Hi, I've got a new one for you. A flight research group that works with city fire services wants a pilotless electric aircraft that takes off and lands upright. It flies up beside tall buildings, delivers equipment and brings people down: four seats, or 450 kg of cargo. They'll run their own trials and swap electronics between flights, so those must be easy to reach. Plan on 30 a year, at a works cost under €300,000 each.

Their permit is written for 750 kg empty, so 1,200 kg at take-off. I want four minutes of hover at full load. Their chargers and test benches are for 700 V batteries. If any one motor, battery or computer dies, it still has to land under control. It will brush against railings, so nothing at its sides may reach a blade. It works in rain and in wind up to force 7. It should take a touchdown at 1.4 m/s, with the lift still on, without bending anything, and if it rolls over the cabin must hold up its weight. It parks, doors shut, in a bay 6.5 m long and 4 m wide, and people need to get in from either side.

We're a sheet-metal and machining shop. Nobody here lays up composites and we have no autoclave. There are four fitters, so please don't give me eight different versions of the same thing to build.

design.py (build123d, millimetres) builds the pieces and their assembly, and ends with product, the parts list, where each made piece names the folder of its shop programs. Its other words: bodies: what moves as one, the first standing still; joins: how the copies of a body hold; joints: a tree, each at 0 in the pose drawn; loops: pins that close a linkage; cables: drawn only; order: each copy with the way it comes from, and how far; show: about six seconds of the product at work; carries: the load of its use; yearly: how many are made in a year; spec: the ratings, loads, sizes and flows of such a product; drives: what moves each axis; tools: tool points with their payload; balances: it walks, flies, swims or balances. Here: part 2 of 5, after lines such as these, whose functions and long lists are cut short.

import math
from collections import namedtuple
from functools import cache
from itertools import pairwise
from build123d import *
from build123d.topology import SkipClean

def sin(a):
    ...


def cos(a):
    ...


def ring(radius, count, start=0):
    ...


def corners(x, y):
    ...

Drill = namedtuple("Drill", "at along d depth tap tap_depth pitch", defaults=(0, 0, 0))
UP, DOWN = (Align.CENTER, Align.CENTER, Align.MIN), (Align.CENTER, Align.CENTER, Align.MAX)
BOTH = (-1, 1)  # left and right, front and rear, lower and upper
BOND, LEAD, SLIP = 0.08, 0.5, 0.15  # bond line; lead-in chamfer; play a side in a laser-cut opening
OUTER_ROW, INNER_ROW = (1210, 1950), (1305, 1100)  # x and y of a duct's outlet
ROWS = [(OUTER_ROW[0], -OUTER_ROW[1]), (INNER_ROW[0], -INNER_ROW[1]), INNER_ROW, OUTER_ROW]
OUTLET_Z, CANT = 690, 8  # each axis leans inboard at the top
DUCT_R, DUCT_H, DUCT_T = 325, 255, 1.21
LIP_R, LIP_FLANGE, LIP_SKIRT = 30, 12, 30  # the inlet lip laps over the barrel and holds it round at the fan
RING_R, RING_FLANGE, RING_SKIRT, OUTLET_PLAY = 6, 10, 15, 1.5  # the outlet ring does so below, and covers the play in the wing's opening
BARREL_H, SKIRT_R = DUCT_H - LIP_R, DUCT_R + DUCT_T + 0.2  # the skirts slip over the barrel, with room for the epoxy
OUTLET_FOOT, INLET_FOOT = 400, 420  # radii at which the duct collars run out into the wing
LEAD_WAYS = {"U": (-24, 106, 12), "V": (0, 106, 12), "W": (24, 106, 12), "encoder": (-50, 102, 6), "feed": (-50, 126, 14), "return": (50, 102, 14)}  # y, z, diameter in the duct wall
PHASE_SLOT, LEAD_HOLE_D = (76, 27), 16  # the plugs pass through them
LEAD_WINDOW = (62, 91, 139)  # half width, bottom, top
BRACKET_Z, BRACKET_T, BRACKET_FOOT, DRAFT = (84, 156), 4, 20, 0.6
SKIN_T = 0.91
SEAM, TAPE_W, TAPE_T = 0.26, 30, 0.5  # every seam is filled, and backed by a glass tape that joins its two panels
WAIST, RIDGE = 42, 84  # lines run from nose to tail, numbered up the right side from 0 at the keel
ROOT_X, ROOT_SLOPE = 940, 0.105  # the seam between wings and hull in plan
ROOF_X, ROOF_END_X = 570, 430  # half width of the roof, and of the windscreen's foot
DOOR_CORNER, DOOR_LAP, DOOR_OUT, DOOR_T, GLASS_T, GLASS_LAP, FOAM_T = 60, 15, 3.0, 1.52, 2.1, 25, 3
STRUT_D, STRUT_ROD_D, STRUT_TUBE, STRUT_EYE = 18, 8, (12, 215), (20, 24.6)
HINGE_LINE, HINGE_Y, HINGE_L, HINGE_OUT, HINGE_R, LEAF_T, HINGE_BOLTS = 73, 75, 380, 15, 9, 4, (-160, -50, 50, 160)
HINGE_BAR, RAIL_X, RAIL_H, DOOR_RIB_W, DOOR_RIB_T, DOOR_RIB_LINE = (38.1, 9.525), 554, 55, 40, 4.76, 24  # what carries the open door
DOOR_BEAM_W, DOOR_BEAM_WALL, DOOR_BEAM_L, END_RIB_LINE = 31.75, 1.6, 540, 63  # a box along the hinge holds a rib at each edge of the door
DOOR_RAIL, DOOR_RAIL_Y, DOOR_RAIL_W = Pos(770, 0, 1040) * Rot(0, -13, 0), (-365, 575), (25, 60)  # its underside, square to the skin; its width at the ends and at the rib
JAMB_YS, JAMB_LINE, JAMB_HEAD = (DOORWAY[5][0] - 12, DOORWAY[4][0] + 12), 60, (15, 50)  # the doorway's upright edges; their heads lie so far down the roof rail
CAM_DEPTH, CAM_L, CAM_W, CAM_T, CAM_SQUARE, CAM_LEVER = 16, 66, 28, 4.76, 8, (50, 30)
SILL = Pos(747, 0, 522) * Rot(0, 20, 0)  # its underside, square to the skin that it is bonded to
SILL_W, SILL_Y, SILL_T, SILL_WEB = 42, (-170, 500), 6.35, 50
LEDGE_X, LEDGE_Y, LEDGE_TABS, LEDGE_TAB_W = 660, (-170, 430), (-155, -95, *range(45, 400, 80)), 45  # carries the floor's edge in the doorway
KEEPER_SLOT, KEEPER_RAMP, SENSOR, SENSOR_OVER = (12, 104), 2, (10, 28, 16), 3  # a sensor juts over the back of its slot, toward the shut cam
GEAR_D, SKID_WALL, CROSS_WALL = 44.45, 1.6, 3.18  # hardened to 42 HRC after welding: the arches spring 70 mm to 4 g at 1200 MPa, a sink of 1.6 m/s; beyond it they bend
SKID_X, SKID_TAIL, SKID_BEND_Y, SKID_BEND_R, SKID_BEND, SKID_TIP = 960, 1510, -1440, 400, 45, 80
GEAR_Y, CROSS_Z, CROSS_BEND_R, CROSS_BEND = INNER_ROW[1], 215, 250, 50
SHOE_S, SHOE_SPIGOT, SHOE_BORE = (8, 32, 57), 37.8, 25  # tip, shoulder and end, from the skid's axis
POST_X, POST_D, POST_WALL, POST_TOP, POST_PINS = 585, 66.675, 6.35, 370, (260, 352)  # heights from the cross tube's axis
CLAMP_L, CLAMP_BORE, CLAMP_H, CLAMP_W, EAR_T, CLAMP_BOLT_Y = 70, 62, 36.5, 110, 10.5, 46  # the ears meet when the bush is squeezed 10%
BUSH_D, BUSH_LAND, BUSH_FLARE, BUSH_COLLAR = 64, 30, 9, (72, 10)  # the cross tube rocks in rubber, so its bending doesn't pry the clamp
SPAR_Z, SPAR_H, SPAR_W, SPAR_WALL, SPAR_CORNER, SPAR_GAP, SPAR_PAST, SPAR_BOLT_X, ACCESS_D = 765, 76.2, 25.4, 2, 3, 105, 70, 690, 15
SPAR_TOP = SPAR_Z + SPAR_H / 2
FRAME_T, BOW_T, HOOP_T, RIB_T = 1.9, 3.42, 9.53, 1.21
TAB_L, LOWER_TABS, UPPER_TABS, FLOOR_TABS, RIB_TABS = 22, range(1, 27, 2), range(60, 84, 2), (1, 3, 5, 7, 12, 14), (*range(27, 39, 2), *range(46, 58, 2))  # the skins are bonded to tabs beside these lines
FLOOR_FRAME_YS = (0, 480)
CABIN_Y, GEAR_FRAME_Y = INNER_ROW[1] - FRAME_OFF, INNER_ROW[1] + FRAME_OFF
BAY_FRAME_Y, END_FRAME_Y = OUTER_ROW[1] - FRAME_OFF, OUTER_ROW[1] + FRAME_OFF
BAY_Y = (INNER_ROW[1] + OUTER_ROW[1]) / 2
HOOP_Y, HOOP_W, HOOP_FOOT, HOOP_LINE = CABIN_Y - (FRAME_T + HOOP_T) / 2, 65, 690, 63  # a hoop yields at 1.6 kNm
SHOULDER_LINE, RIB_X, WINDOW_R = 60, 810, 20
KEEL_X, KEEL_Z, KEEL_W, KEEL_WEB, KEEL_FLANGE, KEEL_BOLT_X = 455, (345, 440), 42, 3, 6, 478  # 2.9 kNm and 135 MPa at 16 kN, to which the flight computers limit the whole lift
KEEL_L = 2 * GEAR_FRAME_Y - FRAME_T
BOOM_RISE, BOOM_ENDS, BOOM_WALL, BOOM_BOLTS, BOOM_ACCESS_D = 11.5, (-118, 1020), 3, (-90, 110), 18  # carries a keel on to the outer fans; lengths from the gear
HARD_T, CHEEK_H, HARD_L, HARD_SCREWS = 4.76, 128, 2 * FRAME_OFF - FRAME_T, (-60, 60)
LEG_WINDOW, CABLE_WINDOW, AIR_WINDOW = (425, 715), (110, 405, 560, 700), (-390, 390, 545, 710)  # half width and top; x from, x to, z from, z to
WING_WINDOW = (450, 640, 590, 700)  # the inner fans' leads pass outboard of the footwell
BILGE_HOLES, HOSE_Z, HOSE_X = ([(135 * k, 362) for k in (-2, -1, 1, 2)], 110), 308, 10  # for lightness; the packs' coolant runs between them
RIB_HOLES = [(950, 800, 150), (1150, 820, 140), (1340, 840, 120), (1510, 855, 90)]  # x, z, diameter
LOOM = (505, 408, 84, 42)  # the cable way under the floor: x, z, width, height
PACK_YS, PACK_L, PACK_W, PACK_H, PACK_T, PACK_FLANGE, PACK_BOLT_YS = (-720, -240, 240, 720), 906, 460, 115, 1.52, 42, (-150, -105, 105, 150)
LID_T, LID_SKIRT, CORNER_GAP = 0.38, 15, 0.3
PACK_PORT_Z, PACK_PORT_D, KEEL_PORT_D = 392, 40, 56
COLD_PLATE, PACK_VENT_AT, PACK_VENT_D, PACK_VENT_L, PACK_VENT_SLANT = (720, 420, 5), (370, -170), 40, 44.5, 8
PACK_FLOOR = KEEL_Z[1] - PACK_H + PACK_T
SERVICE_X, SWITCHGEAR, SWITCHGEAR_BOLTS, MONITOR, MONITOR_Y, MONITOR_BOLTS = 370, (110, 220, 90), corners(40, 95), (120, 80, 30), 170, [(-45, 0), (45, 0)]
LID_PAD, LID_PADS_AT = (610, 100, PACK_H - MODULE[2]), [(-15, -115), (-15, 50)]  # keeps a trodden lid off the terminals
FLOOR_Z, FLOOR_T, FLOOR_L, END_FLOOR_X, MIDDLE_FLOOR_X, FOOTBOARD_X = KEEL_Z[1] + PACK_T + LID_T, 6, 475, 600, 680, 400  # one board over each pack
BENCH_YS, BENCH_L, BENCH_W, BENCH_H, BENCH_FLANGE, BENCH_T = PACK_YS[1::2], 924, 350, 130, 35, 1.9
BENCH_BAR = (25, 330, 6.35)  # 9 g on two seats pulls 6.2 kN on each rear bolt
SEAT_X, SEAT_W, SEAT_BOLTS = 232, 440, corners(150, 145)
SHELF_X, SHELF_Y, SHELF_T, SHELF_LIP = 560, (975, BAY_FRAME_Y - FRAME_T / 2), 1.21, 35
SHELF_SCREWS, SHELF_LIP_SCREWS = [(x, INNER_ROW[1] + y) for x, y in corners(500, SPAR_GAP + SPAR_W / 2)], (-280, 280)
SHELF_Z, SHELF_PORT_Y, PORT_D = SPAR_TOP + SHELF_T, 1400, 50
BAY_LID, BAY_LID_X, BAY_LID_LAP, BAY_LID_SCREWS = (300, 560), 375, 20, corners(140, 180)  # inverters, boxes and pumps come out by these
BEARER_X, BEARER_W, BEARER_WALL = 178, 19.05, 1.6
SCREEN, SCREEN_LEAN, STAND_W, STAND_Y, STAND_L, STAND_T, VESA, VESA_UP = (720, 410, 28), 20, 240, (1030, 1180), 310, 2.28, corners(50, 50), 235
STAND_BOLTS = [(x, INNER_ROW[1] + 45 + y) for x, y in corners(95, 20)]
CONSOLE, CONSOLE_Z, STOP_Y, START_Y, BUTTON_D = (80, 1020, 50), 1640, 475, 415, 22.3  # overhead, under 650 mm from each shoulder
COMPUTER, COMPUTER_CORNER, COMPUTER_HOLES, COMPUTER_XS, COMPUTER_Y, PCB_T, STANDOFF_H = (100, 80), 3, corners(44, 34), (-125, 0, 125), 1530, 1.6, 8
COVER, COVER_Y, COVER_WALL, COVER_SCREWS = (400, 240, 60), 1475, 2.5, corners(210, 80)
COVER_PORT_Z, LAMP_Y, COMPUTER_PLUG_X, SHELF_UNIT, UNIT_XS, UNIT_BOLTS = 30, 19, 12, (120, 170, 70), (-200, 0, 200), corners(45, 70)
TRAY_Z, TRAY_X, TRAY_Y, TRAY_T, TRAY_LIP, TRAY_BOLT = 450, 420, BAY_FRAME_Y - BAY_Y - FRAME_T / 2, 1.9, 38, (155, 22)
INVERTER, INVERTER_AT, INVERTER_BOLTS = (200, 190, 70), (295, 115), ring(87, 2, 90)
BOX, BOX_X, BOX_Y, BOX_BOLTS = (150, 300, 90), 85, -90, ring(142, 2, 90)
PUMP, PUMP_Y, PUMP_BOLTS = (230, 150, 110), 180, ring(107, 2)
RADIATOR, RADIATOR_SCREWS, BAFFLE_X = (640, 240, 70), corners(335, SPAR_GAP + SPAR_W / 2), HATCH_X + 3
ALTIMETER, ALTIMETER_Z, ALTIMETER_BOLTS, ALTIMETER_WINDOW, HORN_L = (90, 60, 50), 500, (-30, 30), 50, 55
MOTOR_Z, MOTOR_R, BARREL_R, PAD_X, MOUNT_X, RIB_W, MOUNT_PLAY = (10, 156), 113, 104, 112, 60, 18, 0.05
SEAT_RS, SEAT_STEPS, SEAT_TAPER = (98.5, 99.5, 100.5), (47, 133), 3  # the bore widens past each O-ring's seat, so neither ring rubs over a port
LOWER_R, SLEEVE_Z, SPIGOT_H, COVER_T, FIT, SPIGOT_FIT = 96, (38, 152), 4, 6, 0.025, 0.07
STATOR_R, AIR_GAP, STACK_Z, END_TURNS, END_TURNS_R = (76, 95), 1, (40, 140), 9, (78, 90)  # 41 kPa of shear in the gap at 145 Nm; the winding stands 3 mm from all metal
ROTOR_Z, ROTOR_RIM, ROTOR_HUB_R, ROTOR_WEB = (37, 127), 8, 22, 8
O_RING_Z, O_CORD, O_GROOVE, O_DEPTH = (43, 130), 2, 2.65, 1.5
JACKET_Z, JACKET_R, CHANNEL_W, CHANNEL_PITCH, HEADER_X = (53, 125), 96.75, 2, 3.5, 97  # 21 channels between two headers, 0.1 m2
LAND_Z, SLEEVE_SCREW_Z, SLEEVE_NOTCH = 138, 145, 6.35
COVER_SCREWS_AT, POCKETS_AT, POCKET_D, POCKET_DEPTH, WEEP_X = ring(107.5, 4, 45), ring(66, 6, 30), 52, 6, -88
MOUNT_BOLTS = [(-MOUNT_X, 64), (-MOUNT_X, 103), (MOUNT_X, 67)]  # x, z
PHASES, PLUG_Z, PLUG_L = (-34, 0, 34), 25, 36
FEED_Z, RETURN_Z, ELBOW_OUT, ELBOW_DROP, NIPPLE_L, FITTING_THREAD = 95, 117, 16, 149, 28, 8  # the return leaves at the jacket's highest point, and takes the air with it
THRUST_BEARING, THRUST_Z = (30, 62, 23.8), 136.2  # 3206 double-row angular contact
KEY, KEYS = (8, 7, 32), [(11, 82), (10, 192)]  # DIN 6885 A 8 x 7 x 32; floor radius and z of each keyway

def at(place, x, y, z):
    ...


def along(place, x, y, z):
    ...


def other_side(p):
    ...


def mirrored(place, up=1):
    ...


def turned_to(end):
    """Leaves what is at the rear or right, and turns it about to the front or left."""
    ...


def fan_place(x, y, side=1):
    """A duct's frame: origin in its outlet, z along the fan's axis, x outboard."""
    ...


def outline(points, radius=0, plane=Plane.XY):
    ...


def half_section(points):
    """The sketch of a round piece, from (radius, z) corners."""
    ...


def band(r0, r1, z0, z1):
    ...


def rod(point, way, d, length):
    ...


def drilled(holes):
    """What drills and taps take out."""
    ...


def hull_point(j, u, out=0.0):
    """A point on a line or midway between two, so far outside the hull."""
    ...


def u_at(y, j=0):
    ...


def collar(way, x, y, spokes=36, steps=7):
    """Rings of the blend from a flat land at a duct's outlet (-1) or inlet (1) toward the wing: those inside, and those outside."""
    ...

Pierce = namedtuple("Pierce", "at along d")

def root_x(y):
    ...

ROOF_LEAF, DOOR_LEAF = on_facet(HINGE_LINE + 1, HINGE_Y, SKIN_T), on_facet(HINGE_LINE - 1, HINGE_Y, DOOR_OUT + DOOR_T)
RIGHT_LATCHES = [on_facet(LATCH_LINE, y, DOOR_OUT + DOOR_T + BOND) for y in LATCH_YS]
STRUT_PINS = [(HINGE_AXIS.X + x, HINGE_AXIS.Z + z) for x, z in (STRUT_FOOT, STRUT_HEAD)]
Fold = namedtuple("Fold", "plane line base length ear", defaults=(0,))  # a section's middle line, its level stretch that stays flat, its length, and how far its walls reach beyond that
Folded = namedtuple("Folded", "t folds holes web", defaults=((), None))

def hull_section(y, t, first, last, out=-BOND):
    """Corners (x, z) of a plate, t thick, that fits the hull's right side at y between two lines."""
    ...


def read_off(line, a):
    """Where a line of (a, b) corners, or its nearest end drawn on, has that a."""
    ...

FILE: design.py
def out_to_duct(y, way, first):
    """A frame's lower (-1) or upper (1) edge, from a line of the hull along wing root and collar to the duct."""
    row = min(ROWS, key=lambda row: abs(row[1] - y))
    duct, foot = Plane(fan_place(*row)), OUTLET_FOOT if way < 0 else INLET_FOOT
    radius = lambda *p: math.hypot(*tuple(duct.to_local_coords(Vector(*p)))[:2])
    skin = lambda y, t: [(x, z) for x, z in hull_section(y, t, *sorted((first, WAIST + 10 * way)))[::-way] if x < row[0] - SPAR_GAP]

    def on_collar(y):
        start = tuple(read_off([(radius(p[0], y, p[1]), p[k]) for p in skin(y, 0)], foot) for k in range(2))
        hoops = [hoop.geom_adaptor() for hoop in collar(way, *row)[0][::-1]]
        points = [hoop.Value(hoop.LastParameter() * (0.5 - math.asin((y - row[1]) / radius(*hoop.Value(0).Coord())) / math.tau)) for hoop in hoops]
        return [start, *((p.X(), p.Z() - way * BOND / 2) for p in points)]

    faces = [on_collar(y + side * FRAME_T / 2) for side in BOTH]
    edge = [(x, way * min(way * read_off(face, x) for face in faces)) for x, _ in sorted(faces[0] + faces[1])]
    return [p for p in skin(y, FRAME_T) if p[0] < edge[0][0] - 1] + edge


def both_sides(half):
    return [*half, *((-x, z) for x, z in half[::-1] if x > 1)]


def window(x0, x1, z0, z1):
    return outline([(x0, z0), (x1, z0), (x1, z1), (x0, z1)], WINDOW_R)


def across(y, t, side=1):
    """Stands a plate up across the hull."""
    return Pos(0, y, 0) * turned_to(side) * Pos(0, t / 2, 0) * Plane.XZ.location


def lengthways(x, t):
    """Stands a plate up along the hull, with its outer face at x."""
    return Pos(x - t * (x > 0), 0, 0) * Plane.YZ.location


def either_side(place, t=SILL_T):
    """A sill or its web turned over on the left, and as it lies on the right."""
    return [mirrored(place * Pos(0, 0, t), -1), place]


SPAR_BOLTS = [(side * SPAR_BOLT_X, SPAR_Z) for side in BOTH]
TRAY_BOLTS = [(side * TRAY_BOLT[0], TRAY_Z + TRAY_BOLT[1]) for side in BOTH]
LIP_SCREWS = [(x, SHELF_Z + SHELF_LIP / 2) for x in SHELF_LIP_SCREWS]
LOOM_WINDOWS = [(side * LOOM[0] - LOOM[2] / 2, side * LOOM[0] + LOOM[2] / 2, LOOM[1] - LOOM[3] / 2, LOOM[1] + LOOM[3] / 2) for side in BOTH]
CABLE_WINDOWS, WING_WINDOWS = ([(x0, x1, z0, z1), (-x1, -x0, z0, z1)] for x0, x1, z0, z1 in (CABLE_WINDOW, WING_WINDOW))
HOSE_PORT = [(0, HOSE_Z)], PORT_D


def skin_tab(a, b, t, toward, skins_at):
    """A tab from a to b on a lying plate's edge, bent up (-1) or down (1) to lie on the skin. It is dressed to the panel, and paste adhesive fills what is left."""
    a, b = Vector(a), Vector(b)
    run, width = (b - a).normalized(), math.floor((b - a).length)
    plane = Plane((a + b) / 2, x_dir=(run.Y, -run.X, 0), z_dir=-run)

    def room(off):
        sections = [[plane.to_local_coords(Vector(p)) for p in skin] for skin in skins_at(off)]
        return min(read_off([(-p.Z, p.X) for p in section], k * width / 4) for section in sections for k in range(-2, 3))

    rooms = {off: room(off) for off in (t, TAB_L / 2, TAB_L + t)}
    slope = (rooms[TAB_L + t] - rooms[t]) / TAB_L
    knee = min(u - slope * off for off, u in rooms.items()) - t / 2 * math.hypot(1, slope)
    root = knee - (bend_radius(t) + t / 2) * (math.hypot(1, slope) - slope) - t
    return Fold(plane, [(root, t / 2), (knee, t / 2), (knee + slope * TAB_L, t / 2 - toward * TAB_L)], 0, width)


def bonding_tab(y, t, j, toward, either_way=False):
    """The tab between lines j and j + 1 of a plate that stands at y, bent forward (-1) or aft (1)."""
    a, _, b = hull_section(y, 0, j, j + 1)
    return skin_tab(a, b, t, toward, lambda dy: [hull_section(y + way * dy, 0, j - 2, j + 3) for way in (BOTH if either_way else [toward])])


def with_left(tabs):
    return tabs + [tab._replace(plane=Plane(other_side(tab.plane.origin), x_dir=other_side(tab.plane.x_dir), z_dir=-other_side(tab.plane.z_dir))) for tab in tabs]


def tape_notch(edge, x):
    """Clears a seam tape that crosses a plate's edge at x, on both sides."""
    a, b = ((end, read_off(sorted(edge), end)) for end in (x - TAPE_W / 2, x + TAPE_W / 2))
    with BuildSketch() as notches:
        for side in BOTH:
            SlotCenterPoint((side * x, (a[1] + b[1]) / 2), (side * b[0], b[1]), 8)
    return notches.sketch


def tabbed(edge, t, tabs, cutouts=(), holes=()):
    with BuildSketch() as web:
        add(outline(edge))
        reliefs = [outline(band(tab.line[0][0], TAB_L / 2, -tab.length / 2 - t, tab.length / 2 + t), plane=Plane(tab.plane.origin, x_dir=tab.plane.x_dir, z_dir=(0, 0, 1))) for tab in tabs]
        add([*reliefs, *cutouts], mode=Mode.SUBTRACT)
        for places, d in holes:
            with Locations(*places):
                Circle(d / 2, mode=Mode.SUBTRACT)
    return Folded(t, tabs, web=web.faces().sort_by(SortBy.AREA)[-1])


def cross_frame(y, windows, holes=()):
    """A frame reaches from duct to duct. Beyond the cabin it fills the hull; within it, it ends at the top of its spar."""
    bottom, top = out_to_duct(y, -1, 0), out_to_duct(y, 1, RIDGE if abs(y) > BAY_Y else SHOULDER_LINE)[::-1]
    beside_lip = (bottom[-1][0] - BARREL_H * sin(CANT), bottom[-1][1] + BARREL_H * cos(CANT))
    shoulder = [(top[-1][0] - top[-1][1] + SPAR_TOP, SPAR_TOP)] * (abs(y) < BAY_Y)
    slope, row = sin(BOOM_RISE) / cos(BOOM_RISE), min(ROWS, key=lambda row: abs(row[1] - y))
    with BuildSketch() as beams:
        if abs(y) < GEAR_Y:
            with Locations(*((side * (KEEL_X + KEEL_W / 2), sum(KEEL_Z) / 2) for side in BOTH)):
                Rectangle(KEEL_W + 2 * SLIP, KEEL_Z[1] - KEEL_Z[0] + 2 * SLIP)
        else:
            with Locations(*((side * (KEEL_X - SPAR_W / 2), sum(KEEL_Z) / 2 + (abs(y) - GEAR_Y) * slope) for side in BOTH)):
                RectangleRounded(SPAR_W + 2 * SLIP, SPAR_H / cos(BOOM_RISE) + FRAME_T * slope + 2 * SLIP, SPAR_CORNER)

    def has_tab(j):
        """No tab lies on the wing root's tape or on a collar, beside a boom, or in the way of a shelf."""
        a, middle, b = hull_section(y, 0, j, j + 1)
        x0, x1 = sorted((a[0], b[0]))
        inmost = 0 if j < WAIST or abs(y) > OUTER_ROW[1] else max(top[-1][0], SHELF_X + TAB_L / 2)
        return inmost < x0 and x1 < row[0] - OUTLET_FOOT and not x0 - TAPE_W < root_x(y) < x1 + TAPE_W and beams.sketch.distance_to(middle) > TAB_L

    tabs = with_left([bonding_tab(y, FRAME_T, j, math.copysign(1, y - row[1])) for j in (*LOWER_TABS, *UPPER_TABS) if has_tab(j)])
    cutouts = [beams.sketch, *(window(*sizes) for sizes in windows), *(tape_notch(edge, root_x(y)) for edge in (bottom, top))]
    return tabbed(both_sides([*bottom, beside_lip, *top, *shoulder]), FRAME_T, tabs, cutouts, [(SPAR_BOLTS, 8.5), *holes])


def end_frame(end):
    return cross_frame(end * END_FRAME_Y, [AIR_WINDOW], [([(x, ALTIMETER_Z) for x in ALTIMETER_BOLTS], 5.5)] * (end > 0))


def bay_frame(end):
    return cross_frame(end * BAY_FRAME_Y, CABLE_WINDOWS, [(TRAY_BOLTS, 6.6), (LIP_SCREWS, 3.3)])


def gear_frame(end):
    """Above the floor it shuts the footwell off from the 700 V bay."""
    return cross_frame(end * GEAR_FRAME_Y, [*WING_WINDOWS, *LOOM_WINDOWS], [(TRAY_BOLTS, 6.6), BILGE_HOLES, HOSE_PORT])


def cabin_frame(end):
    return cross_frame(end * CABIN_Y, [(-LEG_WINDOW[0], LEG_WINDOW[0], FLOOR_Z, LEG_WINDOW[1]), *LOOM_WINDOWS], [BILGE_HOLES, HOSE_PORT])


def make_nose_frame():
    return folded(end_frame(-1))


def make_tail_frame():
    return folded(end_frame(1))


def make_front_bay_frame():
    return folded(bay_frame(-1))


def make_rear_bay_frame():
    return folded(bay_frame(1))


def make_front_gear_frame():
    return folded(gear_frame(-1))


def make_rear_gear_frame():
    return folded(gear_frame(1))


def make_front_cabin_frame():
    return folded(cabin_frame(-1))


def make_rear_cabin_frame():
    return folded(cabin_frame(1))


def flat_plate(points, t, holes=(), d=0):
    with BuildPart() as plate:
        extrude(outline(points), t, dir=(0, 0, 1))
        for place in holes:
            with Locations(place):
                Hole(d / 2)
    return plate.part


def hull_x(place, y, levels=(0, SILL_T), lines=(14, 22), out=-2 * FIT):
    """How far a sill, ledge or rail that lies at this place can reach out, at these heights over its underside."""
    side = [Plane(place).to_local_coords(Vector(x, y, z)) for x, z in hull_section(y, 0, *lines, out)]
    return min(read_off([(p.Z, p.X) for p in side], z) for z in levels)


def hull_z(x, y):
    return read_off(hull_section(y, 0, RIDGE - 14, RIDGE - 5), x)


def stations(y0, y1):
    count = round(abs(y1 - y0) / 40)
    return [y0 + (y1 - y0) * k / count for k in range(count + 1)]


def faired_plate(curve, back, t):
    """A plate with one edge on the hull; the corners of its back run the same way as that edge."""
    with BuildPart() as plate:
        with BuildSketch():
            with BuildLine():
                Spline(*curve)
                Polyline(curve[0], *back, curve[-1])
            make_face()
        extrude(amount=t)
    return plate.part


LEDGE, EAR_X = Pos(0, 0, FLOOR_Z - BOW_T), LEDGE_X + 15
KEEPERS = [  # where the cams bear
    Plane(Axis(at(latch, 0, 0, -CAM_DEPTH), along(latch, 1, 0, 0)).intersect(Plane(SILL)), x_dir=along(latch, 0, 1, 0).cross(along(SILL, 0, 0, 1)), z_dir=along(SILL, 0, 0, 1)).location
    for latch in RIGHT_LATCHES
]


def floor_frame(y):
    """Its ears carry the door sills and their webs, and its steps the floor ledges."""
    reach, step = min(hull_x(SILL, y + way * BOW_T / 2) for way in BOTH), LEDGE.position.Z
    ear = [(p.X, p.Z) for p in (at(SILL, x, 0, z) for x, z in ((reach, 0), (-SILL_W, 0), (-SILL_W, SILL_T - SILL_WEB)))]
    belly = [p for p in hull_section(y, BOW_T, 0, 20) if p[1] < ear[0][1] - 1]
    _, loom_x, loom_z, _ = LOOM_WINDOWS[1]
    top = [(EAR_X, FLOOR_Z), (EAR_X, step), (loom_x, step)] if y < LEDGE_Y[1] else [(END_FLOOR_X + SILL_W, FLOOR_Z), (loom_x, FLOOR_Z)]
    top += [(loom_x, loom_z), (LOOM[0], KEEL_Z[0]), (KEEL_X, KEEL_Z[0]), (KEEL_X, FLOOR_Z)]
    return tabbed(both_sides(belly + ear + top), BOW_T, with_left([bonding_tab(y, BOW_T, j, 1) for j in FLOOR_TABS]), holes=[BILGE_HOLES, HOSE_PORT])


def make_floor_frame():
    return folded(floor_frame(FLOOR_FRAME_YS[0]))


def make_rear_floor_frame():
    return folded(floor_frame(FLOOR_FRAME_YS[1]))


def make_door_sill():
    """Its slots are the latches' keepers: a cam rides up a ramp, draws the door onto its seal and rests on the flat."""
    width, half = KEEPER_SLOT[0], KEEPER_SLOT[1] / 2
    end = [(0, CAM_W / 2), (KEEPER_RAMP, half), (-width, half)]
    with BuildPart() as sill:
        add(faired_plate([(hull_x(SILL, y), y) for y in stations(*SILL_Y)], [(-SILL_W, y) for y in SILL_Y], SILL_T))
        with BuildSketch(*(SILL.inverse() * keeper * Pos(SLIP, 0, 0) for keeper in KEEPERS)) as slot:
            Polygon(*end, *((x, -y) for x, y in end[::-1]), align=None)
            fillet([corner for corner in slot.vertices() if abs(corner.Y) > CAM_W], 2)
        extrude(amount=SILL_T, mode=Mode.SUBTRACT)
    return sill.part


def make_sill_web():
    """With the sill it makes an angle: 1.5 kN of a foot between the floor frames asks 80 MPa."""
    return flat_plate(band(*SILL_Y, SILL_T - SILL_WEB, SILL_T), BOW_T)


def floor_ledge(side):
    """Its tabs lie on the belly's slope, and its slot takes the floor frame's ear."""
    skin = lambda ys, z: [(side * hull_x(LEDGE, y, [z]), y) for y in ys][::side]
    tab = lambda *ys: skin_tab(*skin(ys, BOW_T / 2), BOW_T, -1, lambda up: [skin(ys, BOW_T / 2 + up)])
    slot = outline(band(side * (EAR_X - SLIP), side * ROOT_X, -BOW_T / 2 - SLIP, BOW_T / 2 + SLIP))
    back = [(side * LEDGE_X, y) for y in LEDGE_Y][::-side]
    return tabbed(skin(stations(*LEDGE_Y), 0) + back, BOW_T, [tab(y, y + LEDGE_TAB_W) for y in LEDGE_TABS], [slot])


def make_left_floor_ledge():
    return folded(floor_ledge(-1))


def make_right_floor_ledge():
    return folded(floor_ledge(1))


def make_roof_rail():
    top = [(y, hull_z(RAIL_X, y)) for y in stations(HOOP_T / 2 - HOOP_Y, HOOP_Y - HOOP_T / 2)]
    return faired_plate(top, [(y, z - RAIL_H) for y, z in top[::4]], BOW_T)


def make_roof_bow():
    top = [(x, z) for x, z in hull_section(HINGE_Y, BOW_T, HINGE_LINE, RIDGE)[::2] if x < RAIL_X - BOW_T]
    top = both_sides([(RAIL_X - BOW_T, hull_z(RAIL_X - BOW_T, HINGE_Y)), *top])
    return flat_plate(top + [(x, min(z - RAIL_H, CONSOLE_Z + CONSOLE[2])) for x, z in top[::-1]], BOW_T)


def make_strut_bracket():
    """It is welded under the hinge bar and against the rail."""
    (x, z), edge, rail = STRUT_PINS[0], STRUT_EYE[0], RAIL_X - BOW_T
    top = [(p.X, p.Z) for side in BOTH for p in [at(ROOF_LEAF, side * HINGE_BAR[0] / 2, 0, -SKIN_T - HINGE_BAR[1])]]
    return flat_plate([*top, (rail, top[1][1] - edge), (rail, z + 2 * edge), (x + edge, z), (x + edge / 2, z - edge), (x - edge, z - edge), (top[0][0], z + 2 * edge)], DOOR_RIB_T, STRUT_PINS[:1], 8.2)


def make_door_rib():
    edge = hull_section(HINGE_Y, DOOR_RIB_T, DOOR_RIB_LINE, HINGE_LINE - 1, DOOR_OUT - BOND)
    half, under = HINGE_BAR[0] / 2, -DOOR_T - HINGE_BAR[1]
    head = [at(DOOR_LEAF, x, 0, z) for x, z in ((half, -DOOR_T - BOND), (half, under), (-half, under), (-half, 2 * under), (half, under - DOOR_RIB_W))]
    return flat_plate([*edge, *((p.X, p.Z) for p in head), *((x - DOOR_RIB_W, z) for x, z in edge[-7::-6])], DOOR_RIB_T, STRUT_PINS[1:], 8.2)


DOOR_BEAM_TOP = -DOOR_T - HINGE_BAR[1]  # from the door's leaf
END_RIB_YS = [HINGE_Y + end * (DOOR_RIB_T / 2 + DOOR_BEAM_L + BOW_T / 2) for end in BOTH]


def make_front_door_rib(y=END_RIB_YS[0]):
    """Its head caps a door beam, and its edge is bonded to the door beside the window."""
    edge = hull_section(y, BOW_T, END_RIB_LINE, HINGE_LINE, DOOR_OUT - BOND)[1:-1]
    head = [at(DOOR_LEAF, -BOW_T, 0, DOOR_BEAM_TOP - depth) for depth in (0, DOOR_BEAM_W + BOW_T)]
    return flat_plate([*edge, *((p.X, p.Z) for p in head), *((x - DOOR_RIB_W, z) for x, z in edge[-6::-4])], BOW_T)


def make_rear_door_rib():
    return make_front_door_rib(END_RIB_YS[1])


def make_door_rail():
    """It is slotted over the door rib and holds the door's two slanted edges. The door is pulled shut by it."""
    reach = lambda y: hull_x(DOOR_RAIL, y, (0, BOW_T), (JAMB_LINE - 2, END_RIB_LINE), DOOR_OUT - BOND)
    front, rear = ((reach(y) - DOOR_RAIL_W[0], y) for y in DOOR_RAIL_Y)
    with BuildPart() as rail:
        add(faired_plate([(reach(y), y) for y in stations(*DOOR_RAIL_Y)], [front, (reach(HINGE_Y) - DOOR_RAIL_W[1], HINGE_Y), rear], BOW_T))
        with Locations((reach(HINGE_Y), HINGE_Y)):
            Box(2 * DOOR_RIB_W, DOOR_RIB_T + 2 * SLIP, BOW_T, align=UP, mode=Mode.SUBTRACT)
    return rail.part


def make_front_jamb(y=JAMB_YS[0]):
    """It is bonded to a quarter panel along the doorway, and passes under the roof's tape to the rail."""
    edge = hull_section(y, BOW_T, JAMB_LINE, HINGE_LINE - 1)
    head = [(RAIL_X, hull_z(RAIL_X, y) - depth) for depth in JAMB_HEAD]
    return flat_plate([*edge, *head, *((x - DOOR_RIB_W, z) for x, z in edge[-5:0:-4])], BOW_T)


def make_rear_jamb():
    return make_front_jamb(JAMB_YS[1])


HINGE_BAR_HOLES = [Drill((0, y, 0), (0, 0, -1), 4.2, HINGE_BAR[1] + 4, 5, HINGE_BAR[1] + 2) for y in HINGE_BOLTS]


def make_hinge_bar():
    with BuildPart() as bar:
        Box(HINGE_BAR[0], HINGE_L, HINGE_BAR[1], align=DOWN)
        add(drilled(HINGE_BAR_HOLES), mode=Mode.SUBTRACT)
    return bar.part


def make_nose_baffle(end=-1):
    """Two of them lead a radiator's warm air up to the hatch."""
    ends = end * (BAY_FRAME_Y + FRAME_T / 2 + BOND), end * (END_FRAME_Y - FRAME_T / 2 - BOND)
    return faired_plate([(y, hull_z(BAFFLE_X, y) - 3 * TAPE_T) for y in stations(*ends)], [(y, SPAR_TOP) for y in ends], SKIN_T)


def make_tail_baffle():
    return make_nose_baffle(1)


def make_front_roll_hoop(end=-1):
    side = SPAR_BOLT_X + HOOP_W / 2
    arch = hull_section(end * HOOP_Y, HOOP_T, HOOP_LINE - 6, RIDGE)
    inside = [(p.X, p.Z) for j in range(HOOP_LINE + 3, RIDGE + 1, 3) for p in [hull_point(j, u_at(end * HOOP_Y, j), -HOOP_W)] if p.X < side - HOOP_W - 10]
    knee = (side - HOOP_W, SPAR_TOP)
    with BuildPart() as hoop:
        with BuildSketch():
            add(outline(both_sides([(arch[0][0], HOOP_FOOT), *arch])))
            Rectangle(2 * side, 4000, mode=Mode.INTERSECT)
            with BuildLine():
                Spline(*both_sides([knee, *inside]), tangents=[(0, 1), (0, -1)])
                Polyline(*both_sides([knee, (knee[0], 0)]))
            make_face(mode=Mode.SUBTRACT)
            add(tape_notch(arch, ROOF_X), mode=Mode.SUBTRACT)
            with Locations(*SPAR_BOLTS):
                Circle(8.5 / 2, mode=Mode.SUBTRACT)
        extrude(amount=HOOP_T)
    return hoop.part


def make_rear_roll_hoop():
    return make_front_roll_hoop(1)


def wing_rib(end):
    """Its nose is cut back from the waist tape. The left one is the right one turned about."""
    lower, upper = (hull_section(end * BAY_Y, RIB_T, *sorted((WAIST + 3 * way, WAIST + 22 * way))) for way in BOTH)
    tabs = [bonding_tab(end * BAY_Y, RIB_T, j, 1, either_way=True) for j in RIB_TABS]
    return tabbed(lower + upper, RIB_T, tabs, [outline(corners(RIB_X, 2000))], [([(x, z)], d) for x, z, d in RIB_HOLES])


def make_front_wing_rib():
    return folded(wing_rib(-1))


def make_rear_wing_rib():
    return folded(wing_rib(1))


def spar_holes(row):
    """Each bolt passes one wall; its head goes in through the other. The motors lie on the -y side, the frame on +y."""
    motor = [at(fan_place(row[0], 0, side), x, 0, z) - Vector(0, 0, SPAR_Z) for side in BOTH for x, z in MOUNT_BOLTS]
    bolts = [(p.X, p.Z, -1) for p in motor] + [(x, 0, 1) for x, _ in SPAR_BOLTS]
    tapping = [Drill((x, 0, SPAR_H / 2), (0, 0, -1), 3.3, SPAR_WALL + 3) for x, _ in (SHELF_SCREWS if row == INNER_ROW else RADIATOR_SCREWS)[:2]]
    return tapping + [Drill((x, wall * SPAR_W / 2, z), (0, -wall, 0), d, SPAR_WALL + 3) for x, z, seat in bolts for wall, d in ((seat, 8.5), (-seat, ACCESS_D))]


def box_tube(width, height, wall, ends, holes=()):
    with BuildPart() as tube:
        with BuildSketch(Plane.YZ.offset(ends[0])):
            RectangleRounded(width, height, wall + 1)
            RectangleRounded(width - 2 * wall, height - 2 * wall, 1, mode=Mode.SUBTRACT)
        extrude(amount=ends[1] - ends[0])
        if holes:
            add(drilled(holes), mode=Mode.SUBTRACT)
    return tube.part


def spar_tube(row):
    return SPAR_W, SPAR_H, SPAR_WALL, (-row[0] - SPAR_PAST, row[0] + SPAR_PAST), spar_holes(row)


BOOM_HOLES = [Drill((s, wall * SPAR_W / 2, 0), (0, -wall, 0), d, BOOM_WALL + 3) for s in BOOM_BOLTS for wall, d in zip(BOTH, (10.2, BOOM_ACCESS_D))]
BOOM_TUBE, BEARER_TUBE = (SPAR_W, SPAR_H, BOOM_WALL, BOOM_ENDS, BOOM_HOLES), (BEARER_W, BEARER_W, BEARER_WALL, (-TRAY_Y, TRAY_Y))
DOOR_BEAM_TUBE = DOOR_BEAM_W, DOOR_BEAM_W, DOOR_BEAM_WALL, (-DOOR_BEAM_L / 2, DOOR_BEAM_L / 2)
KEEL_HOLES = [
    *(Drill((KEEL_BOLT_X, y + dy, KEEL_Z[1]), (0, 0, -1), 5, KEEL_FLANGE + 5, 6, KEEL_FLANGE + 3) for ys, dys in ((PACK_YS, PACK_BOLT_YS), ((-GEAR_Y, GEAR_Y), HARD_SCREWS)) for y in ys for dy in dys),
    *(Drill((KEEL_X, end * (GEAR_Y + s * cos(BOOM_RISE)), sum(KEEL_Z) / 2 + s * sin(BOOM_RISE)), (1, 0, 0), 10.2, KEEL_WEB + 3) for end in BOTH for s in BOOM_BOLTS),
    *(Drill((KEEL_X, y, PACK_PORT_Z), (1, 0, 0), KEEL_PORT_D, KEEL_WEB + 3) for y in PACK_YS[1::2]),
]


def keel_section():
    with BuildSketch() as section:
        add(outline(band(KEEL_X, KEEL_X + KEEL_W, *KEEL_Z), 1))
        add(outline(band(KEEL_X + KEEL_WEB, KEEL_X + 2 * KEEL_W, KEEL_Z[0] + KEEL_FLANGE, KEEL_Z[1] - KEEL_FLANGE), 3), mode=Mode.SUBTRACT)
    return section.face()


def make_keel():
    with BuildPart() as keel:
        extrude(Plane.XZ * keel_section(), KEEL_L / 2, both=True)
        add(drilled(KEEL_HOLES), mode=Mode.SUBTRACT)
    return keel.part


def make_boom():
    return box_tube(*BOOM_TUBE)


def make_shelf_bearer():
    return box_tube(*BEARER_TUBE)


def make_door_beam():
    return box_tube(*DOOR_BEAM_TUBE)


def make_inner_spar(row=INNER_ROW):
    return box_tube(*spar_tube(row))


def make_outer_spar():
    return make_inner_spar(OUTER_ROW)


# ======== Folded sheet ========
def bend_radius(t):
    return math.ceil(1.25 * t)


def bores(points, d, way=(0, 0, 1)):
    return [Pierce(Vector(p), Vector(way), d) for p in points]


def shifted(points, x=0, y=0, z=0):
    return [(x + p[0], y + p[1], z) for p in points]


def leaf(plane, line, t, length):
    with BuildPart() as strip:
        with BuildSketch(plane):
            with BuildLine():
                FilletPolyline(*line, radius=bend_radius(t) + t / 2) if len(line) > 2 else Line(*line)
            trace(line_width=t)
        extrude(amount=length)
    return Pos(plane.z_dir * -length / 2) * strip.part


def bend_relief(t):
    return bend_radius(t) + t + 2


def eared_walls(fold, t):
    """The flat stretches of a box's upright walls, which reach on to its welded corners."""
    trim = lambda k: (bend_relief(t) - t / 2) * (0 < k < len(fold.line) - 1)
    return [[(u0, z0 + math.copysign(trim(k), z1 - z0)), (u1, z1 - math.copysign(trim(k + 1), z1 - z0))] for k, ((u0, z0), (u1, z1)) in enumerate(pairwise(fold.line)) if fold.ear and u0 == u1]


def folded(piece):
    with BuildPart() as part:
        if piece.web:
            extrude(piece.web, piece.t, dir=(0, 0, 1))
        add([leaf(fold.plane, fold.line, piece.t, fold.length) for fold in piece.folds])
        for fold in piece.folds:
            for wall in eared_walls(fold, piece.t):
                add(leaf(fold.plane, wall, piece.t, fold.length + 2 * fold.ear))
        if piece.holes:
            add([rod(h.at - h.along * 2 * piece.t, h.along, h.d, 4 * piece.t) for h in piece.holes], mode=Mode.SUBTRACT)
    return part.part


def trough(*half):
    """A symmetrical line from its right half."""
    return [*((-u, z) for u, z in half[::-1]), *half]


def welded_box(length, width, t, floor, rim, flange):
    """The folds of a box with a flange at each end; floor and rim are the heights of the sheet's middle."""
    x, y, relief = (length - t) / 2, (width - t) / 2, bend_relief(t)
    return [
        Fold(Plane.XZ, trough((x, floor), (x, rim), (length / 2 + flange, rim)), 2, width - 2 * relief, relief - t - CORNER_GAP),
        Fold(Plane.YZ, trough((y, floor), (y, rim + math.copysign(t / 2, rim - floor))), 1, length - 2 * relief, relief - t - CORNER_GAP),
    ]


PACK_BOLTS = [(side * KEEL_BOLT_X, y) for side in BOTH for y in PACK_BOLT_YS]
HARD_X, HARD_FOOT, CHEEK_Z = POST_D / 2 + SLIP + HARD_T, KEEL_Z[1] - CROSS_Z, sum(POST_PINS) / 2
HARD_FOOT_SCREWS = [(KEEL_BOLT_X - POST_X, y) for y in HARD_SCREWS]
HARD_POINT = Folded(  # its foot leads the skid's drag into the keel
    HARD_T,
    [Fold(Plane.XZ, [(KEEL_X + 5 - POST_X, HARD_FOOT + HARD_T / 2), (HARD_T / 2 - HARD_X, HARD_FOOT + HARD_T / 2), (HARD_T / 2 - HARD_X, POST_TOP)], 0, HARD_L)],
    bores([(-HARD_X, 0, z) for z in POST_PINS], 10.5, (1, 0, 0)) + bores(shifted(HARD_FOOT_SCREWS, z=HARD_FOOT), 7),
)
CAM = Folded(CAM_T, [Fold(Plane.XZ, [(-CAM_LEVER[0], -CAM_LEVER[1]), (-CAM_LEVER[0], CAM_T / 2), (CAM_L, CAM_T / 2)], 1, CAM_W)], [])
PACK_RIM, PACK_SCREWS = KEEL_Z[1] - PACK_FLOOR, shifted(SWITCHGEAR_BOLTS, SERVICE_X) + shifted(MONITOR_BOLTS, SERVICE_X, MONITOR_Y)
BATTERY_TRAY = Folded(
    PACK_T,
    welded_box(PACK_L, PACK_W, PACK_T, -PACK_T / 2, PACK_RIM + PACK_T / 2, PACK_FLANGE),
    bores(shifted(PACK_BOLTS, z=PACK_RIM), 7) + bores(PACK_SCREWS, 5.5) + bores([PACK_VENT_AT], PACK_VENT_D - 4) + bores([(PACK_L / 2, 0, PACK_PORT_Z - PACK_FLOOR)], PACK_PORT_D + 2 * BOND, (1, 0, 0)),
)
BATTERY_LID = Folded(  # stainless, and bedded in fire sealant: the wall between cells and cabin
    LID_T,
    [Fold(Plane.YZ, trough((PACK_W / 2 + 1.2, LID_T / 2), (PACK_W / 2 + 1.2, -LID_SKIRT)), 1, PACK_L)],
    bores(PACK_BOLTS, 7),
    outline(corners(PACK_L / 2 + PACK_FLANGE, PACK_W / 2 - 2), 5),
)

BENCH = Folded(
    BENCH_T,
    welded_box(BENCH_L, BENCH_W, BENCH_T, BENCH_H - BENCH_T / 2, BENCH_T / 2, BENCH_FLANGE),
    bores(PACK_BOLTS, 7) + bores([p for side in BOTH for p in shifted(SEAT_BOLTS, side * SEAT_X, z=BENCH_H)], 8.5),
)
BUTTONS = [(0, end * y) for y in (STOP_Y, START_Y) for end in BOTH]
ROOF_CONSOLE = Folded(SHELF_T, [Fold(Plane.XZ, trough((CONSOLE[0] / 2, SHELF_T / 2), (CONSOLE[0] / 2, CONSOLE[2])), 1, CONSOLE[1])], bores(BUTTONS, BUTTON_D))
TRAY_SCREWS = [p for x, y in corners(*INVERTER_AT) for p in shifted(INVERTER_BOLTS, x, y)] + [p for side in BOTH for p in shifted(BOX_BOLTS, side * BOX_X, BOX_Y)] + shifted(PUMP_BOLTS, y=PUMP_Y)
EQUIPMENT_TRAY = Folded(
    TRAY_T,
    [Fold(Plane.YZ, trough((TRAY_Y - TRAY_T / 2, -TRAY_T / 2), (TRAY_Y - TRAY_T / 2, TRAY_LIP)), 1, 2 * TRAY_X)],
    bores(TRAY_SCREWS, 8.7) + bores([(0, PUMP_Y)], PORT_D) + bores(shifted(corners(TRAY_BOLT[0], TRAY_Y), z=TRAY_BOLT[1]), 7, (0, 1, 0)),
)
SHELF_FOLD = Fold(Plane.YZ, [(SHELF_Y[0], SHELF_Z - SHELF_T / 2), (SHELF_Y[1] - SHELF_T / 2, SHELF_Z - SHELF_T / 2), (SHELF_Y[1] - SHELF_T / 2, SHELF_Z + SHELF_LIP)], 0, 2 * SHELF_X)
SHELF_PORTS, LID_SCREWS = [(side * BOX_X, SHELF_PORT_Y, SHELF_Z - SHELF_T / 2) for side in BOTH], [p for side in BOTH for p in shifted(BAY_LID_SCREWS, side * BAY_LID_X, BAY_Y, SHELF_Z)]
SHELF_HOLES = bores(shifted(SHELF_SCREWS, z=SHELF_Z), 4.5) + bores([(x, SHELF_Y[1], z) for x, z in LIP_SCREWS], 4.8, (0, 1, 0)) + bores(LID_SCREWS, 6.4)
STANDOFFS = [p for x in COMPUTER_XS for p in shifted(COMPUTER_HOLES, x, COMPUTER_Y, SPAR_TOP)]
UNIT_SCREWS = [p for x in UNIT_XS for p in shifted(UNIT_BOLTS, x, GEAR_Y, SPAR_TOP)]
DASHBOARD = Folded(SHELF_T, [SHELF_FOLD], SHELF_HOLES + bores(shifted(STAND_BOLTS, z=SHELF_Z), 6.6) + bores(SHELF_PORTS[1:], PORT_D))
AVIONICS_SHELF = Folded(SHELF_T, [SHELF_FOLD], SHELF_HOLES + bores(SHELF_PORTS, PORT_D) + bores(STANDOFFS, 4.2) + bores(UNIT_SCREWS, 5.5) + bores(shifted(COVER_SCREWS, 0, COVER_Y, SHELF_Z), 3.3))
STAND_Z = SHELF_Z + STAND_T / 2
SCREEN_BACK = Pos(0, STAND_Y[0], STAND_Z) * Rot(90 - SCREEN_LEAN, 0, 0) * Pos(0, VESA_UP, STAND_T / 2)  # VESA 100
SCREEN_STAND = Folded(
    STAND_T,
    [Fold(Plane.YZ, [(STAND_Y[0] + STAND_L * sin(SCREEN_LEAN), STAND_Z + STAND_L * cos(SCREEN_LEAN)), (STAND_Y[0], STAND_Z), (STAND_Y[1], STAND_Z)], 1, STAND_W)],
    bores(shifted(STAND_BOLTS, z=STAND_Z), 6.6) + bores([at(SCREEN_BACK, x, y, 0) for x, y in VESA], 4.5, along(SCREEN_BACK, 0, 0, 1)),
)


def cam_cutouts():
    with BuildSketch() as scrap:
        with Locations((CAM_L - CAM_W / 2 - 1, 0)):
            Rectangle(CAM_W, CAM_W, align=(Align.MIN, Align.CENTER))
            Circle(CAM_W / 2, mode=Mode.SUBTRACT)
        Rectangle(CAM_SQUARE + 0.2, CAM_SQUARE + 0.2)
    return scrap.sketch


def make_latch_cam():
    """Its bent tail is the inside handle. Its tongue is set by bending until the seal is squeezed."""
    with BuildPart() as cam:
        add(folded(CAM))
        extrude(cam_cutouts(), CAM_T, mode=Mode.SUBTRACT)
    return cam.part


def make_hard_point():
    return folded(HARD_POINT)


def make_battery_tray():
    return folded(BATTERY_TRAY)


def make_seat_bench():
    return folded(BENCH)


def make_equipment_tray():
    return folded(EQUIPMENT_TRAY)


def bay_openings():
    return [outline(shifted(corners(*(size / 2 - BAY_LID_LAP for size in BAY_LID)), side * BAY_LID_X, BAY_Y), WINDOW_R) for side in BOTH]


def make_dashboard(piece=DASHBOARD):
    with BuildPart() as shelf:
        add(folded(piece))
        extrude(Sketch(bay_openings()), SHELF_Z, dir=(0, 0, 1), mode=Mode.SUBTRACT)
    return shelf.part


def make_avionics_shelf():
    return make_dashboard(AVIONICS_SHELF)


def make_roof_console():
    return folded(ROOF_CONSOLE)


def make_screen_stand():
    return folded(SCREEN_STAND)


def board(width, length, t, holes=(), d=7, corner=5):
    with BuildPart() as plate:
        with BuildSketch():
            RectangleRounded(width, length, corner)
            for x, y, *_ in holes:
                with Locations((x, y)):
                    Circle(d / 2, mode=Mode.SUBTRACT)
        extrude(amount=t)
    return plate.part


def make_battery_lid():
    return folded(BATTERY_LID)


def make_bay_lid():
    return board(*BAY_LID, SHELF_T, BAY_LID_SCREWS, 6)


def make_bench_bar():
    return board(*BENCH_BAR, [(0, y) for y in PACK_BOLT_YS])


def make_post_cheek():
    return board(HARD_L, CHEEK_H, HARD_T, [(0, z - CHEEK_Z) for z in POST_PINS], 10.5, 1)


def make_lid_pad():
    return board(*LID_PAD)


def make_end_floor():
    return board(2 * END_FLOOR_X, FLOOR_L, FLOOR_T, PACK_BOLTS)


def make_middle_floor():
    return board(2 * MIDDLE_FLOOR_X, FLOOR_L, FLOOR_T, PACK_BOLTS)


FOOTBOARD_L = GEAR_FRAME_Y - FRAME_T / 2 - PACK_YS[-1] - FLOOR_L / 2 - 2


def make_footboard():
    return board(2 * FOOTBOARD_X, FOOTBOARD_L, FLOOR_T)


# ======== Skid gear ========
def turned(profile, holes=()):
    with BuildPart() as piece:
        revolve(half_section(profile))
        if holes:
            add(drilled(holes), mode=Mode.SUBTRACT)
    return piece.part


def bent_tube(plane, line, radius, wall):
    with BuildPart() as tube:
        with BuildLine(plane) as path:
            FilletPolyline(*line, radius=radius)
        start, second = (plane.from_local_coords(p) for p in line[:2])
        with BuildSketch(Plane(start, z_dir=second - start)):
            Circle(GEAR_D / 2)
            Circle(GEAR_D / 2 - wall, mode=Mode.SUBTRACT)
        sweep(path=path.wire())
    return tube.part


SKID_KNEE = SKID_BEND_R * math.tan(math.radians(SKID_BEND / 2))
SKID_LINE = [(SKID_TAIL, 0), (SKID_BEND_Y - SKID_KNEE, 0), (SKID_BEND_Y - SKID_KNEE - (SKID_KNEE + SKID_TIP) * cos(SKID_BEND), (SKID_KNEE + SKID_TIP) * sin(SKID_BEND))]
CROSS_RISE = CROSS_Z - GEAR_D / 2
CROSS_LINE = trough((SKID_X - CROSS_RISE * cos(CROSS_BEND) / sin(CROSS_BEND), 0), (SKID_X - SHOE_S[1] * cos(CROSS_BEND), SHOE_S[1] * sin(CROSS_BEND) - CROSS_RISE))


def make_skid():
    return bent_tube(Plane.YZ, SKID_LINE, SKID_BEND_R, SKID_WALL)


def make_cross_tube():
    return bent_tube(Plane.XZ, CROSS_LINE, CROSS_BEND_R, CROSS_WALL)


SHOE = [(SHOE_BORE / 2, SHOE_S[0]), (GEAR_D / 2, SHOE_S[0]), (GEAR_D / 2, SHOE_S[1]), (SHOE_SPIGOT / 2, SHOE_S[1]), (SHOE_SPIGOT / 2, SHOE_S[2] - 1), (SHOE_SPIGOT / 2 - 1, SHOE_S[2]), (SHOE_BORE / 2, SHOE_S[2])]
PLUG_R = GEAR_D / 2 - SKID_WALL - BOND
SKID_PLUG, SKID_PLUG_NOSE = [(0, -20), (PLUG_R - 1, -20), (PLUG_R, -19), (PLUG_R, 0), (GEAR_D / 2, 0), (GEAR_D / 2, 22), (0, 22)], 18
POST_HOLES = [Drill((side * POST_D / 2, 0, z), (-side, 0, 0), 10.2, POST_WALL + 4) for side in BOTH for z in POST_PINS]
CLAMP_BOLTS = ring(CLAMP_BOLT_Y, 2, 90)
CLAMP_HOLES = [Drill((x, y, 0), (0, 0, 1), 8.5, EAR_T + 3) for x, y in CLAMP_BOLTS]


def make_skid_shoe():
    with BuildPart() as shoe:
        add(turned(SHOE))
        Cylinder(GEAR_D / 2, 2 * POST_D, rotation=(0, 90, 0), mode=Mode.SUBTRACT)
    return shoe.part


def make_gear_post():
    return turned(band(POST_D / 2 - POST_WALL, POST_D / 2, CLAMP_H, POST_TOP), POST_HOLES)


def clamp_section(flat_back):
    with BuildSketch() as section:
        RectangleRounded(CLAMP_L, 2 * CLAMP_H, 1) if flat_back else Circle(CLAMP_H)
        RectangleRounded(CLAMP_W, 2 * EAR_T, 1)
        Circle(CLAMP_BORE / 2, mode=Mode.SUBTRACT)
        Rectangle(2 * CLAMP_W, CLAMP_W, align=(Align.CENTER, Align.MAX), mode=Mode.SUBTRACT)
    return section.face()


def clamp_half(flat_back):
    with BuildPart() as half:
        extrude(Plane.YZ * clamp_section(flat_back), CLAMP_L / 2, both=True)
        add(drilled(CLAMP_HOLES), mode=Mode.SUBTRACT)
    return half.part


def make_post_foot():
    return clamp_half(flat_back=True)


def make_post_cap():
    return clamp_half(flat_back=False)


def make_gear_bush():
    neck, end = CLAMP_L / 2, CLAMP_L / 2 + BUSH_COLLAR[1]
    half = [(GEAR_D / 2, BUSH_LAND / 2), (GEAR_D / 2 + BUSH_FLARE, end), (BUSH_COLLAR[0] / 2, end), (BUSH_COLLAR[0] / 2, neck), (BUSH_D / 2, neck)]
    return turned(half + [(r, -z) for r, z in half[::-1]])


def make_skid_plug():
    with BuildPart() as plug:
        revolve(half_section(SKID_PLUG))
        fillet(plug.edges().sort_by(Axis.Z)[-1], SKID_PLUG_NOSE)
    return plug.part


# ======== Ducts ========
def barrel_windows():
    """Angles from the inboard side and heights of the openings for the two spars and the leads."""
    angle = lambda y: math.degrees(math.asin(y / DUCT_R))
    near, far = angle(SPAR_GAP - 1), angle(SPAR_GAP + SPAR_W + 0.5)
    level = lambda z, a: (z - OUTLET_Z + DUCT_R * cos(a) * sin(CANT)) / cos(CANT)
    heights = level(SPAR_TOP - SPAR_H - 0.5, far), level(SPAR_TOP + 1, near)
    return [(-far, -near, *heights), (near, far, *heights), (-angle(LEAD_WINDOW[0]), angle(LEAD_WINDOW[0]), *LEAD_WINDOW[1:])]


def make_duct_barrel():
    with BuildPart() as barrel:
        revolve(half_section([(DUCT_R, 0), (DUCT_R + DUCT_T, 0), (DUCT_R + DUCT_T, BARREL_H), (DUCT_R, BARREL_H)]))
        for a0, a1, z0, z1 in barrel_windows():
            opening = half_section([(DUCT_R - 5, z0), (DUCT_R + 5, z0), (DUCT_R + 5, z1), (DUCT_R - 5, z1)])
            revolve(Rot(0, 0, 180 + a0) * opening, revolution_arc=a1 - a0, mode=Mode.SUBTRACT)
    return barrel.part


BRACKET_R = DUCT_R + DUCT_T + BOND


def spun_ring(face, way, radius, flange, skirt):
    """A flange with its outer face at that height, and a skirt that runs up (1) or down (-1) round the barrel."""
    r, z = SKIRT_R + DUCT_T / 2, face + way * DUCT_T / 2
    bend = DUCT_R + radius - r
    with BuildPart() as piece:
        with BuildSketch(Plane.XZ):
            with BuildLine():
                FilletPolyline((r, z + way * (bend + skirt)), (r, z), (DUCT_R + radius + flange, z), radius=bend)
            trace(line_width=DUCT_T)
        revolve()
    return piece.part


INLET_LIP, OUTLET_RING = (DUCT_H, -1, LIP_R, LIP_FLANGE, LIP_SKIRT), (SKIN_T + BOND, 1, RING_R, RING_FLANGE, RING_SKIRT)


def make_inlet_lip():
    return spun_ring(*INLET_LIP)


def make_outlet_ring():
    return spun_ring(*OUTLET_RING)


def make_duct_bracket():
    """Bonded between two spars, it carries the barrel and guides the leads."""
    heel, toe = -math.sqrt(BRACKET_R**2 - SPAR_GAP**2), -BRACKET_R - BRACKET_FOOT
    with BuildPart() as bracket:
        with BuildSketch(Plane.YZ.offset(heel)):
            with Locations((0, sum(BRACKET_Z) / 2)):
                Rectangle(2 * (SPAR_GAP - BOND), BRACKET_Z[1] - BRACKET_Z[0])
        extrude(amount=toe - heel, taper=DRAFT)
        with BuildSketch():
            add(outline([(x, y) for y, x in trough((SPAR_GAP - BRACKET_T + 0.5, toe), (SPAR_GAP - BRACKET_T - 0.5, heel))]))
            Circle(BRACKET_R + BRACKET_T, mode=Mode.SUBTRACT)
            Circle(BRACKET_R)
        extrude(amount=DUCT_H, mode=Mode.SUBTRACT)
        with BuildSketch(Plane.YZ):
            with Locations(LEAD_WAYS["V"][:2]):
                SlotOverall(*PHASE_SLOT)
            with Locations(*(LEAD_WAYS[name][:2] for name in ("encoder", "feed", "return"))):
                Circle(LEAD_HOLE_D / 2)
        extrude(amount=toe, mode=Mode.SUBTRACT)
    return bracket.part


# ======== Fan motor ========
SEAT_R = SEAT_RS[-1]
HOUSING_STEPS = [corner for (r0, r1), z in zip(pairwise(SEAT_RS), SEAT_STEPS) for corner in ((r0, z), (r1, z + SEAT_TAPER))]
HOUSING_BORE = [(LOWER_R + LEAD, MOTOR_Z[0]), (LOWER_R, MOTOR_Z[0] + LEAD), (LOWER_R, SLEEVE_Z[0]), (SEAT_RS[0], SLEEVE_Z[0]), *HOUSING_STEPS, (SEAT_R, MOTOR_Z[1] - 1), (SEAT_R + LEAD, MOTOR_Z[1])]
HOUSING_HOLES = [
    *(Drill((x, y, z), (0, 0, way), 4.2, 15, 5, 12) for z, way in zip(MOTOR_Z, (1, -1)) for x, y in COVER_SCREWS_AT),
    *(Drill((x, end * (SPAR_GAP - MOUNT_PLAY), z), (0, -end, 0), 6.8, 18, 8, 16) for end in BOTH for x, z in MOUNT_BOLTS),
    *(Drill((-PAD_X, y, PLUG_Z), (1, 0, 0), 18.5, 28, 20, 12, 1.5) for y in PHASES),
    *(Drill((side * PAD_X, 0, z), (-side, 0, 0), 12.5, 20, 14, 16, 1.5) for side, z in zip(BOTH, (FEED_Z, RETURN_Z))),
    Drill((PAD_X, 0, SLEEVE_SCREW_Z), (-1, 0, 0), 5, 17, 6, 15),
]


def housing_section(stock=0):
    """The extrusion's outside: a barrel with ribs for the cover screws, the mount and the ports. The mounting ribs are milled to width."""
    with BuildSketch() as section:
        Circle(BARREL_R)
        with Locations(*COVER_SCREWS_AT):
            Circle(MOTOR_R - math.hypot(*COVER_SCREWS_AT[0]))
        with Locations((-MOUNT_X, 0), (MOUNT_X, 0)):
            Rectangle(RIB_W, 2 * (SPAR_GAP - MOUNT_PLAY + stock))
        for side, width in ((-1, 2 * PHASES[-1] + 28), (1, 24)):
            with Locations((side * PAD_X / 2, 0)):
                RectangleRounded(PAD_X, width, 2)
    return section.face()


def make_motor_housing():
    with BuildPart() as housing:
        extrude(Pos(0, 0, MOTOR_Z[0]) * housing_section(), MOTOR_Z[1] - MOTOR_Z[0])
        revolve(half_section([(0, MOTOR_Z[0]), *HOUSING_BORE, (0, MOTOR_Z[1])]), mode=Mode.SUBTRACT)
        add(drilled(HOUSING_HOLES), mode=Mode.SUBTRACT)
    return housing.part


SLEEVE_RS, LAND_R, STATOR_STOP_R = [r - FIT for r in SEAT_RS[:2]], SEAT_R + 0.04, STATOR_R[1] - 1.5  # the land is pressed in
SLEEVE_OUTSIDE = [
    (SLEEVE_RS[0] - 1, SLEEVE_Z[0]), (SLEEVE_RS[0], SLEEVE_Z[0] + 1), (SLEEVE_RS[0], JACKET_Z[0]), (SLEEVE_RS[1], JACKET_Z[0] + CHANNEL_W),
    (SLEEVE_RS[1], LAND_Z - 1), (LAND_R, LAND_Z), (LAND_R, SLEEVE_Z[1]),
]
SLEEVE_BORE = [(STATOR_R[1] + 1, SLEEVE_Z[1]), (STATOR_R[1], SLEEVE_Z[1] - 1), (STATOR_R[1], STACK_Z[0]), (STATOR_STOP_R, STACK_Z[0]), (STATOR_STOP_R, SLEEVE_Z[0])]
O_RING_GROOVES = [(r - O_DEPTH, z - O_GROOVE / 2, z + O_GROOVE / 2) for r, z in zip(SEAT_RS, O_RING_Z)]
CHANNELS = [(JACKET_R, z, z + CHANNEL_W) for k in range(math.ceil((JACKET_Z[1] - JACKET_Z[0]) / CHANNEL_PITCH)) for z in [JACKET_Z[0] + k * CHANNEL_PITCH]]


def make_stator_sleeve():
    """A screw's tip stands in the notch, on the dry side, and carries the torque."""
    with BuildPart() as sleeve:
        with BuildSketch(Plane.XZ):
            add(outline(SLEEVE_OUTSIDE + SLEEVE_BORE))
            add([outline(band(r, BARREL_R, z0, z1)) for r, z0, z1 in O_RING_GROOVES + CHANNELS], mode=Mode.SUBTRACT)
        revolve()
        with Locations((0, 0, JACKET_Z[0])), PolarLocations(HEADER_X, 2):
            Box(COVER_T, BARREL_R, JACKET_Z[1] - JACKET_Z[0], align=(Align.MIN, Align.CENTER, Align.MIN), mode=Mode.SUBTRACT)
        with BuildSketch(Plane.YZ):
            SlotCenterPoint((0, SLEEVE_Z[1]), (0, SLEEVE_SCREW_Z), SLEEVE_NOTCH)
        extrude(amount=BARREL_R, mode=Mode.SUBTRACT)
    return sleeve.part


def make_stator():
    with BuildPart() as stator:
        revolve(outline(band(*END_TURNS_R, STACK_Z[0] - END_TURNS, STACK_Z[1] + END_TURNS), 3, Plane.XZ))
        revolve(outline(band(STATOR_R[0], STATOR_R[1] - 2 * FIT, *STACK_Z), LEAD, Plane.XZ))  # bonded in, since the hot sleeve would outgrow a shrink fit
    return stator.part


def keyway_to(key):
    return KEYS[key][0] + KEY[1] + 0.3


def make_magnet_rotor():
    rim, middle = STATOR_R[0] - AIR_GAP - ROTOR_RIM, sum(STACK_Z) / 2
    with BuildPart() as rotor:
        for sizes in ((0, ROTOR_HUB_R, *ROTOR_Z), (0, rim, middle - ROTOR_WEB / 2, middle + ROTOR_WEB / 2), (rim, rim + ROTOR_RIM, *STACK_Z)):
            revolve(half_section(band(*sizes)))
        with BuildSketch():
            Circle(THRUST_BEARING[0] / 2 - 0.02)  # shrunk on
            Rectangle(keyway_to(0), KEY[0], align=(Align.MIN, Align.CENTER))
            with PolarLocations((ROTOR_HUB_R + rim) / 2, 6, 30):
                Circle(16)
        extrude(amount=ROTOR_Z[1], mode=Mode.SUBTRACT)
    return rotor.part


def step_up(r, z):
    """Where a shaft grows to r, going up, with its lead-in."""
    return [(r - LEAD, z), (r, z + LEAD)]


def step_down(r, z):
    return [(r, z - LEAD), (r - LEAD, z)]
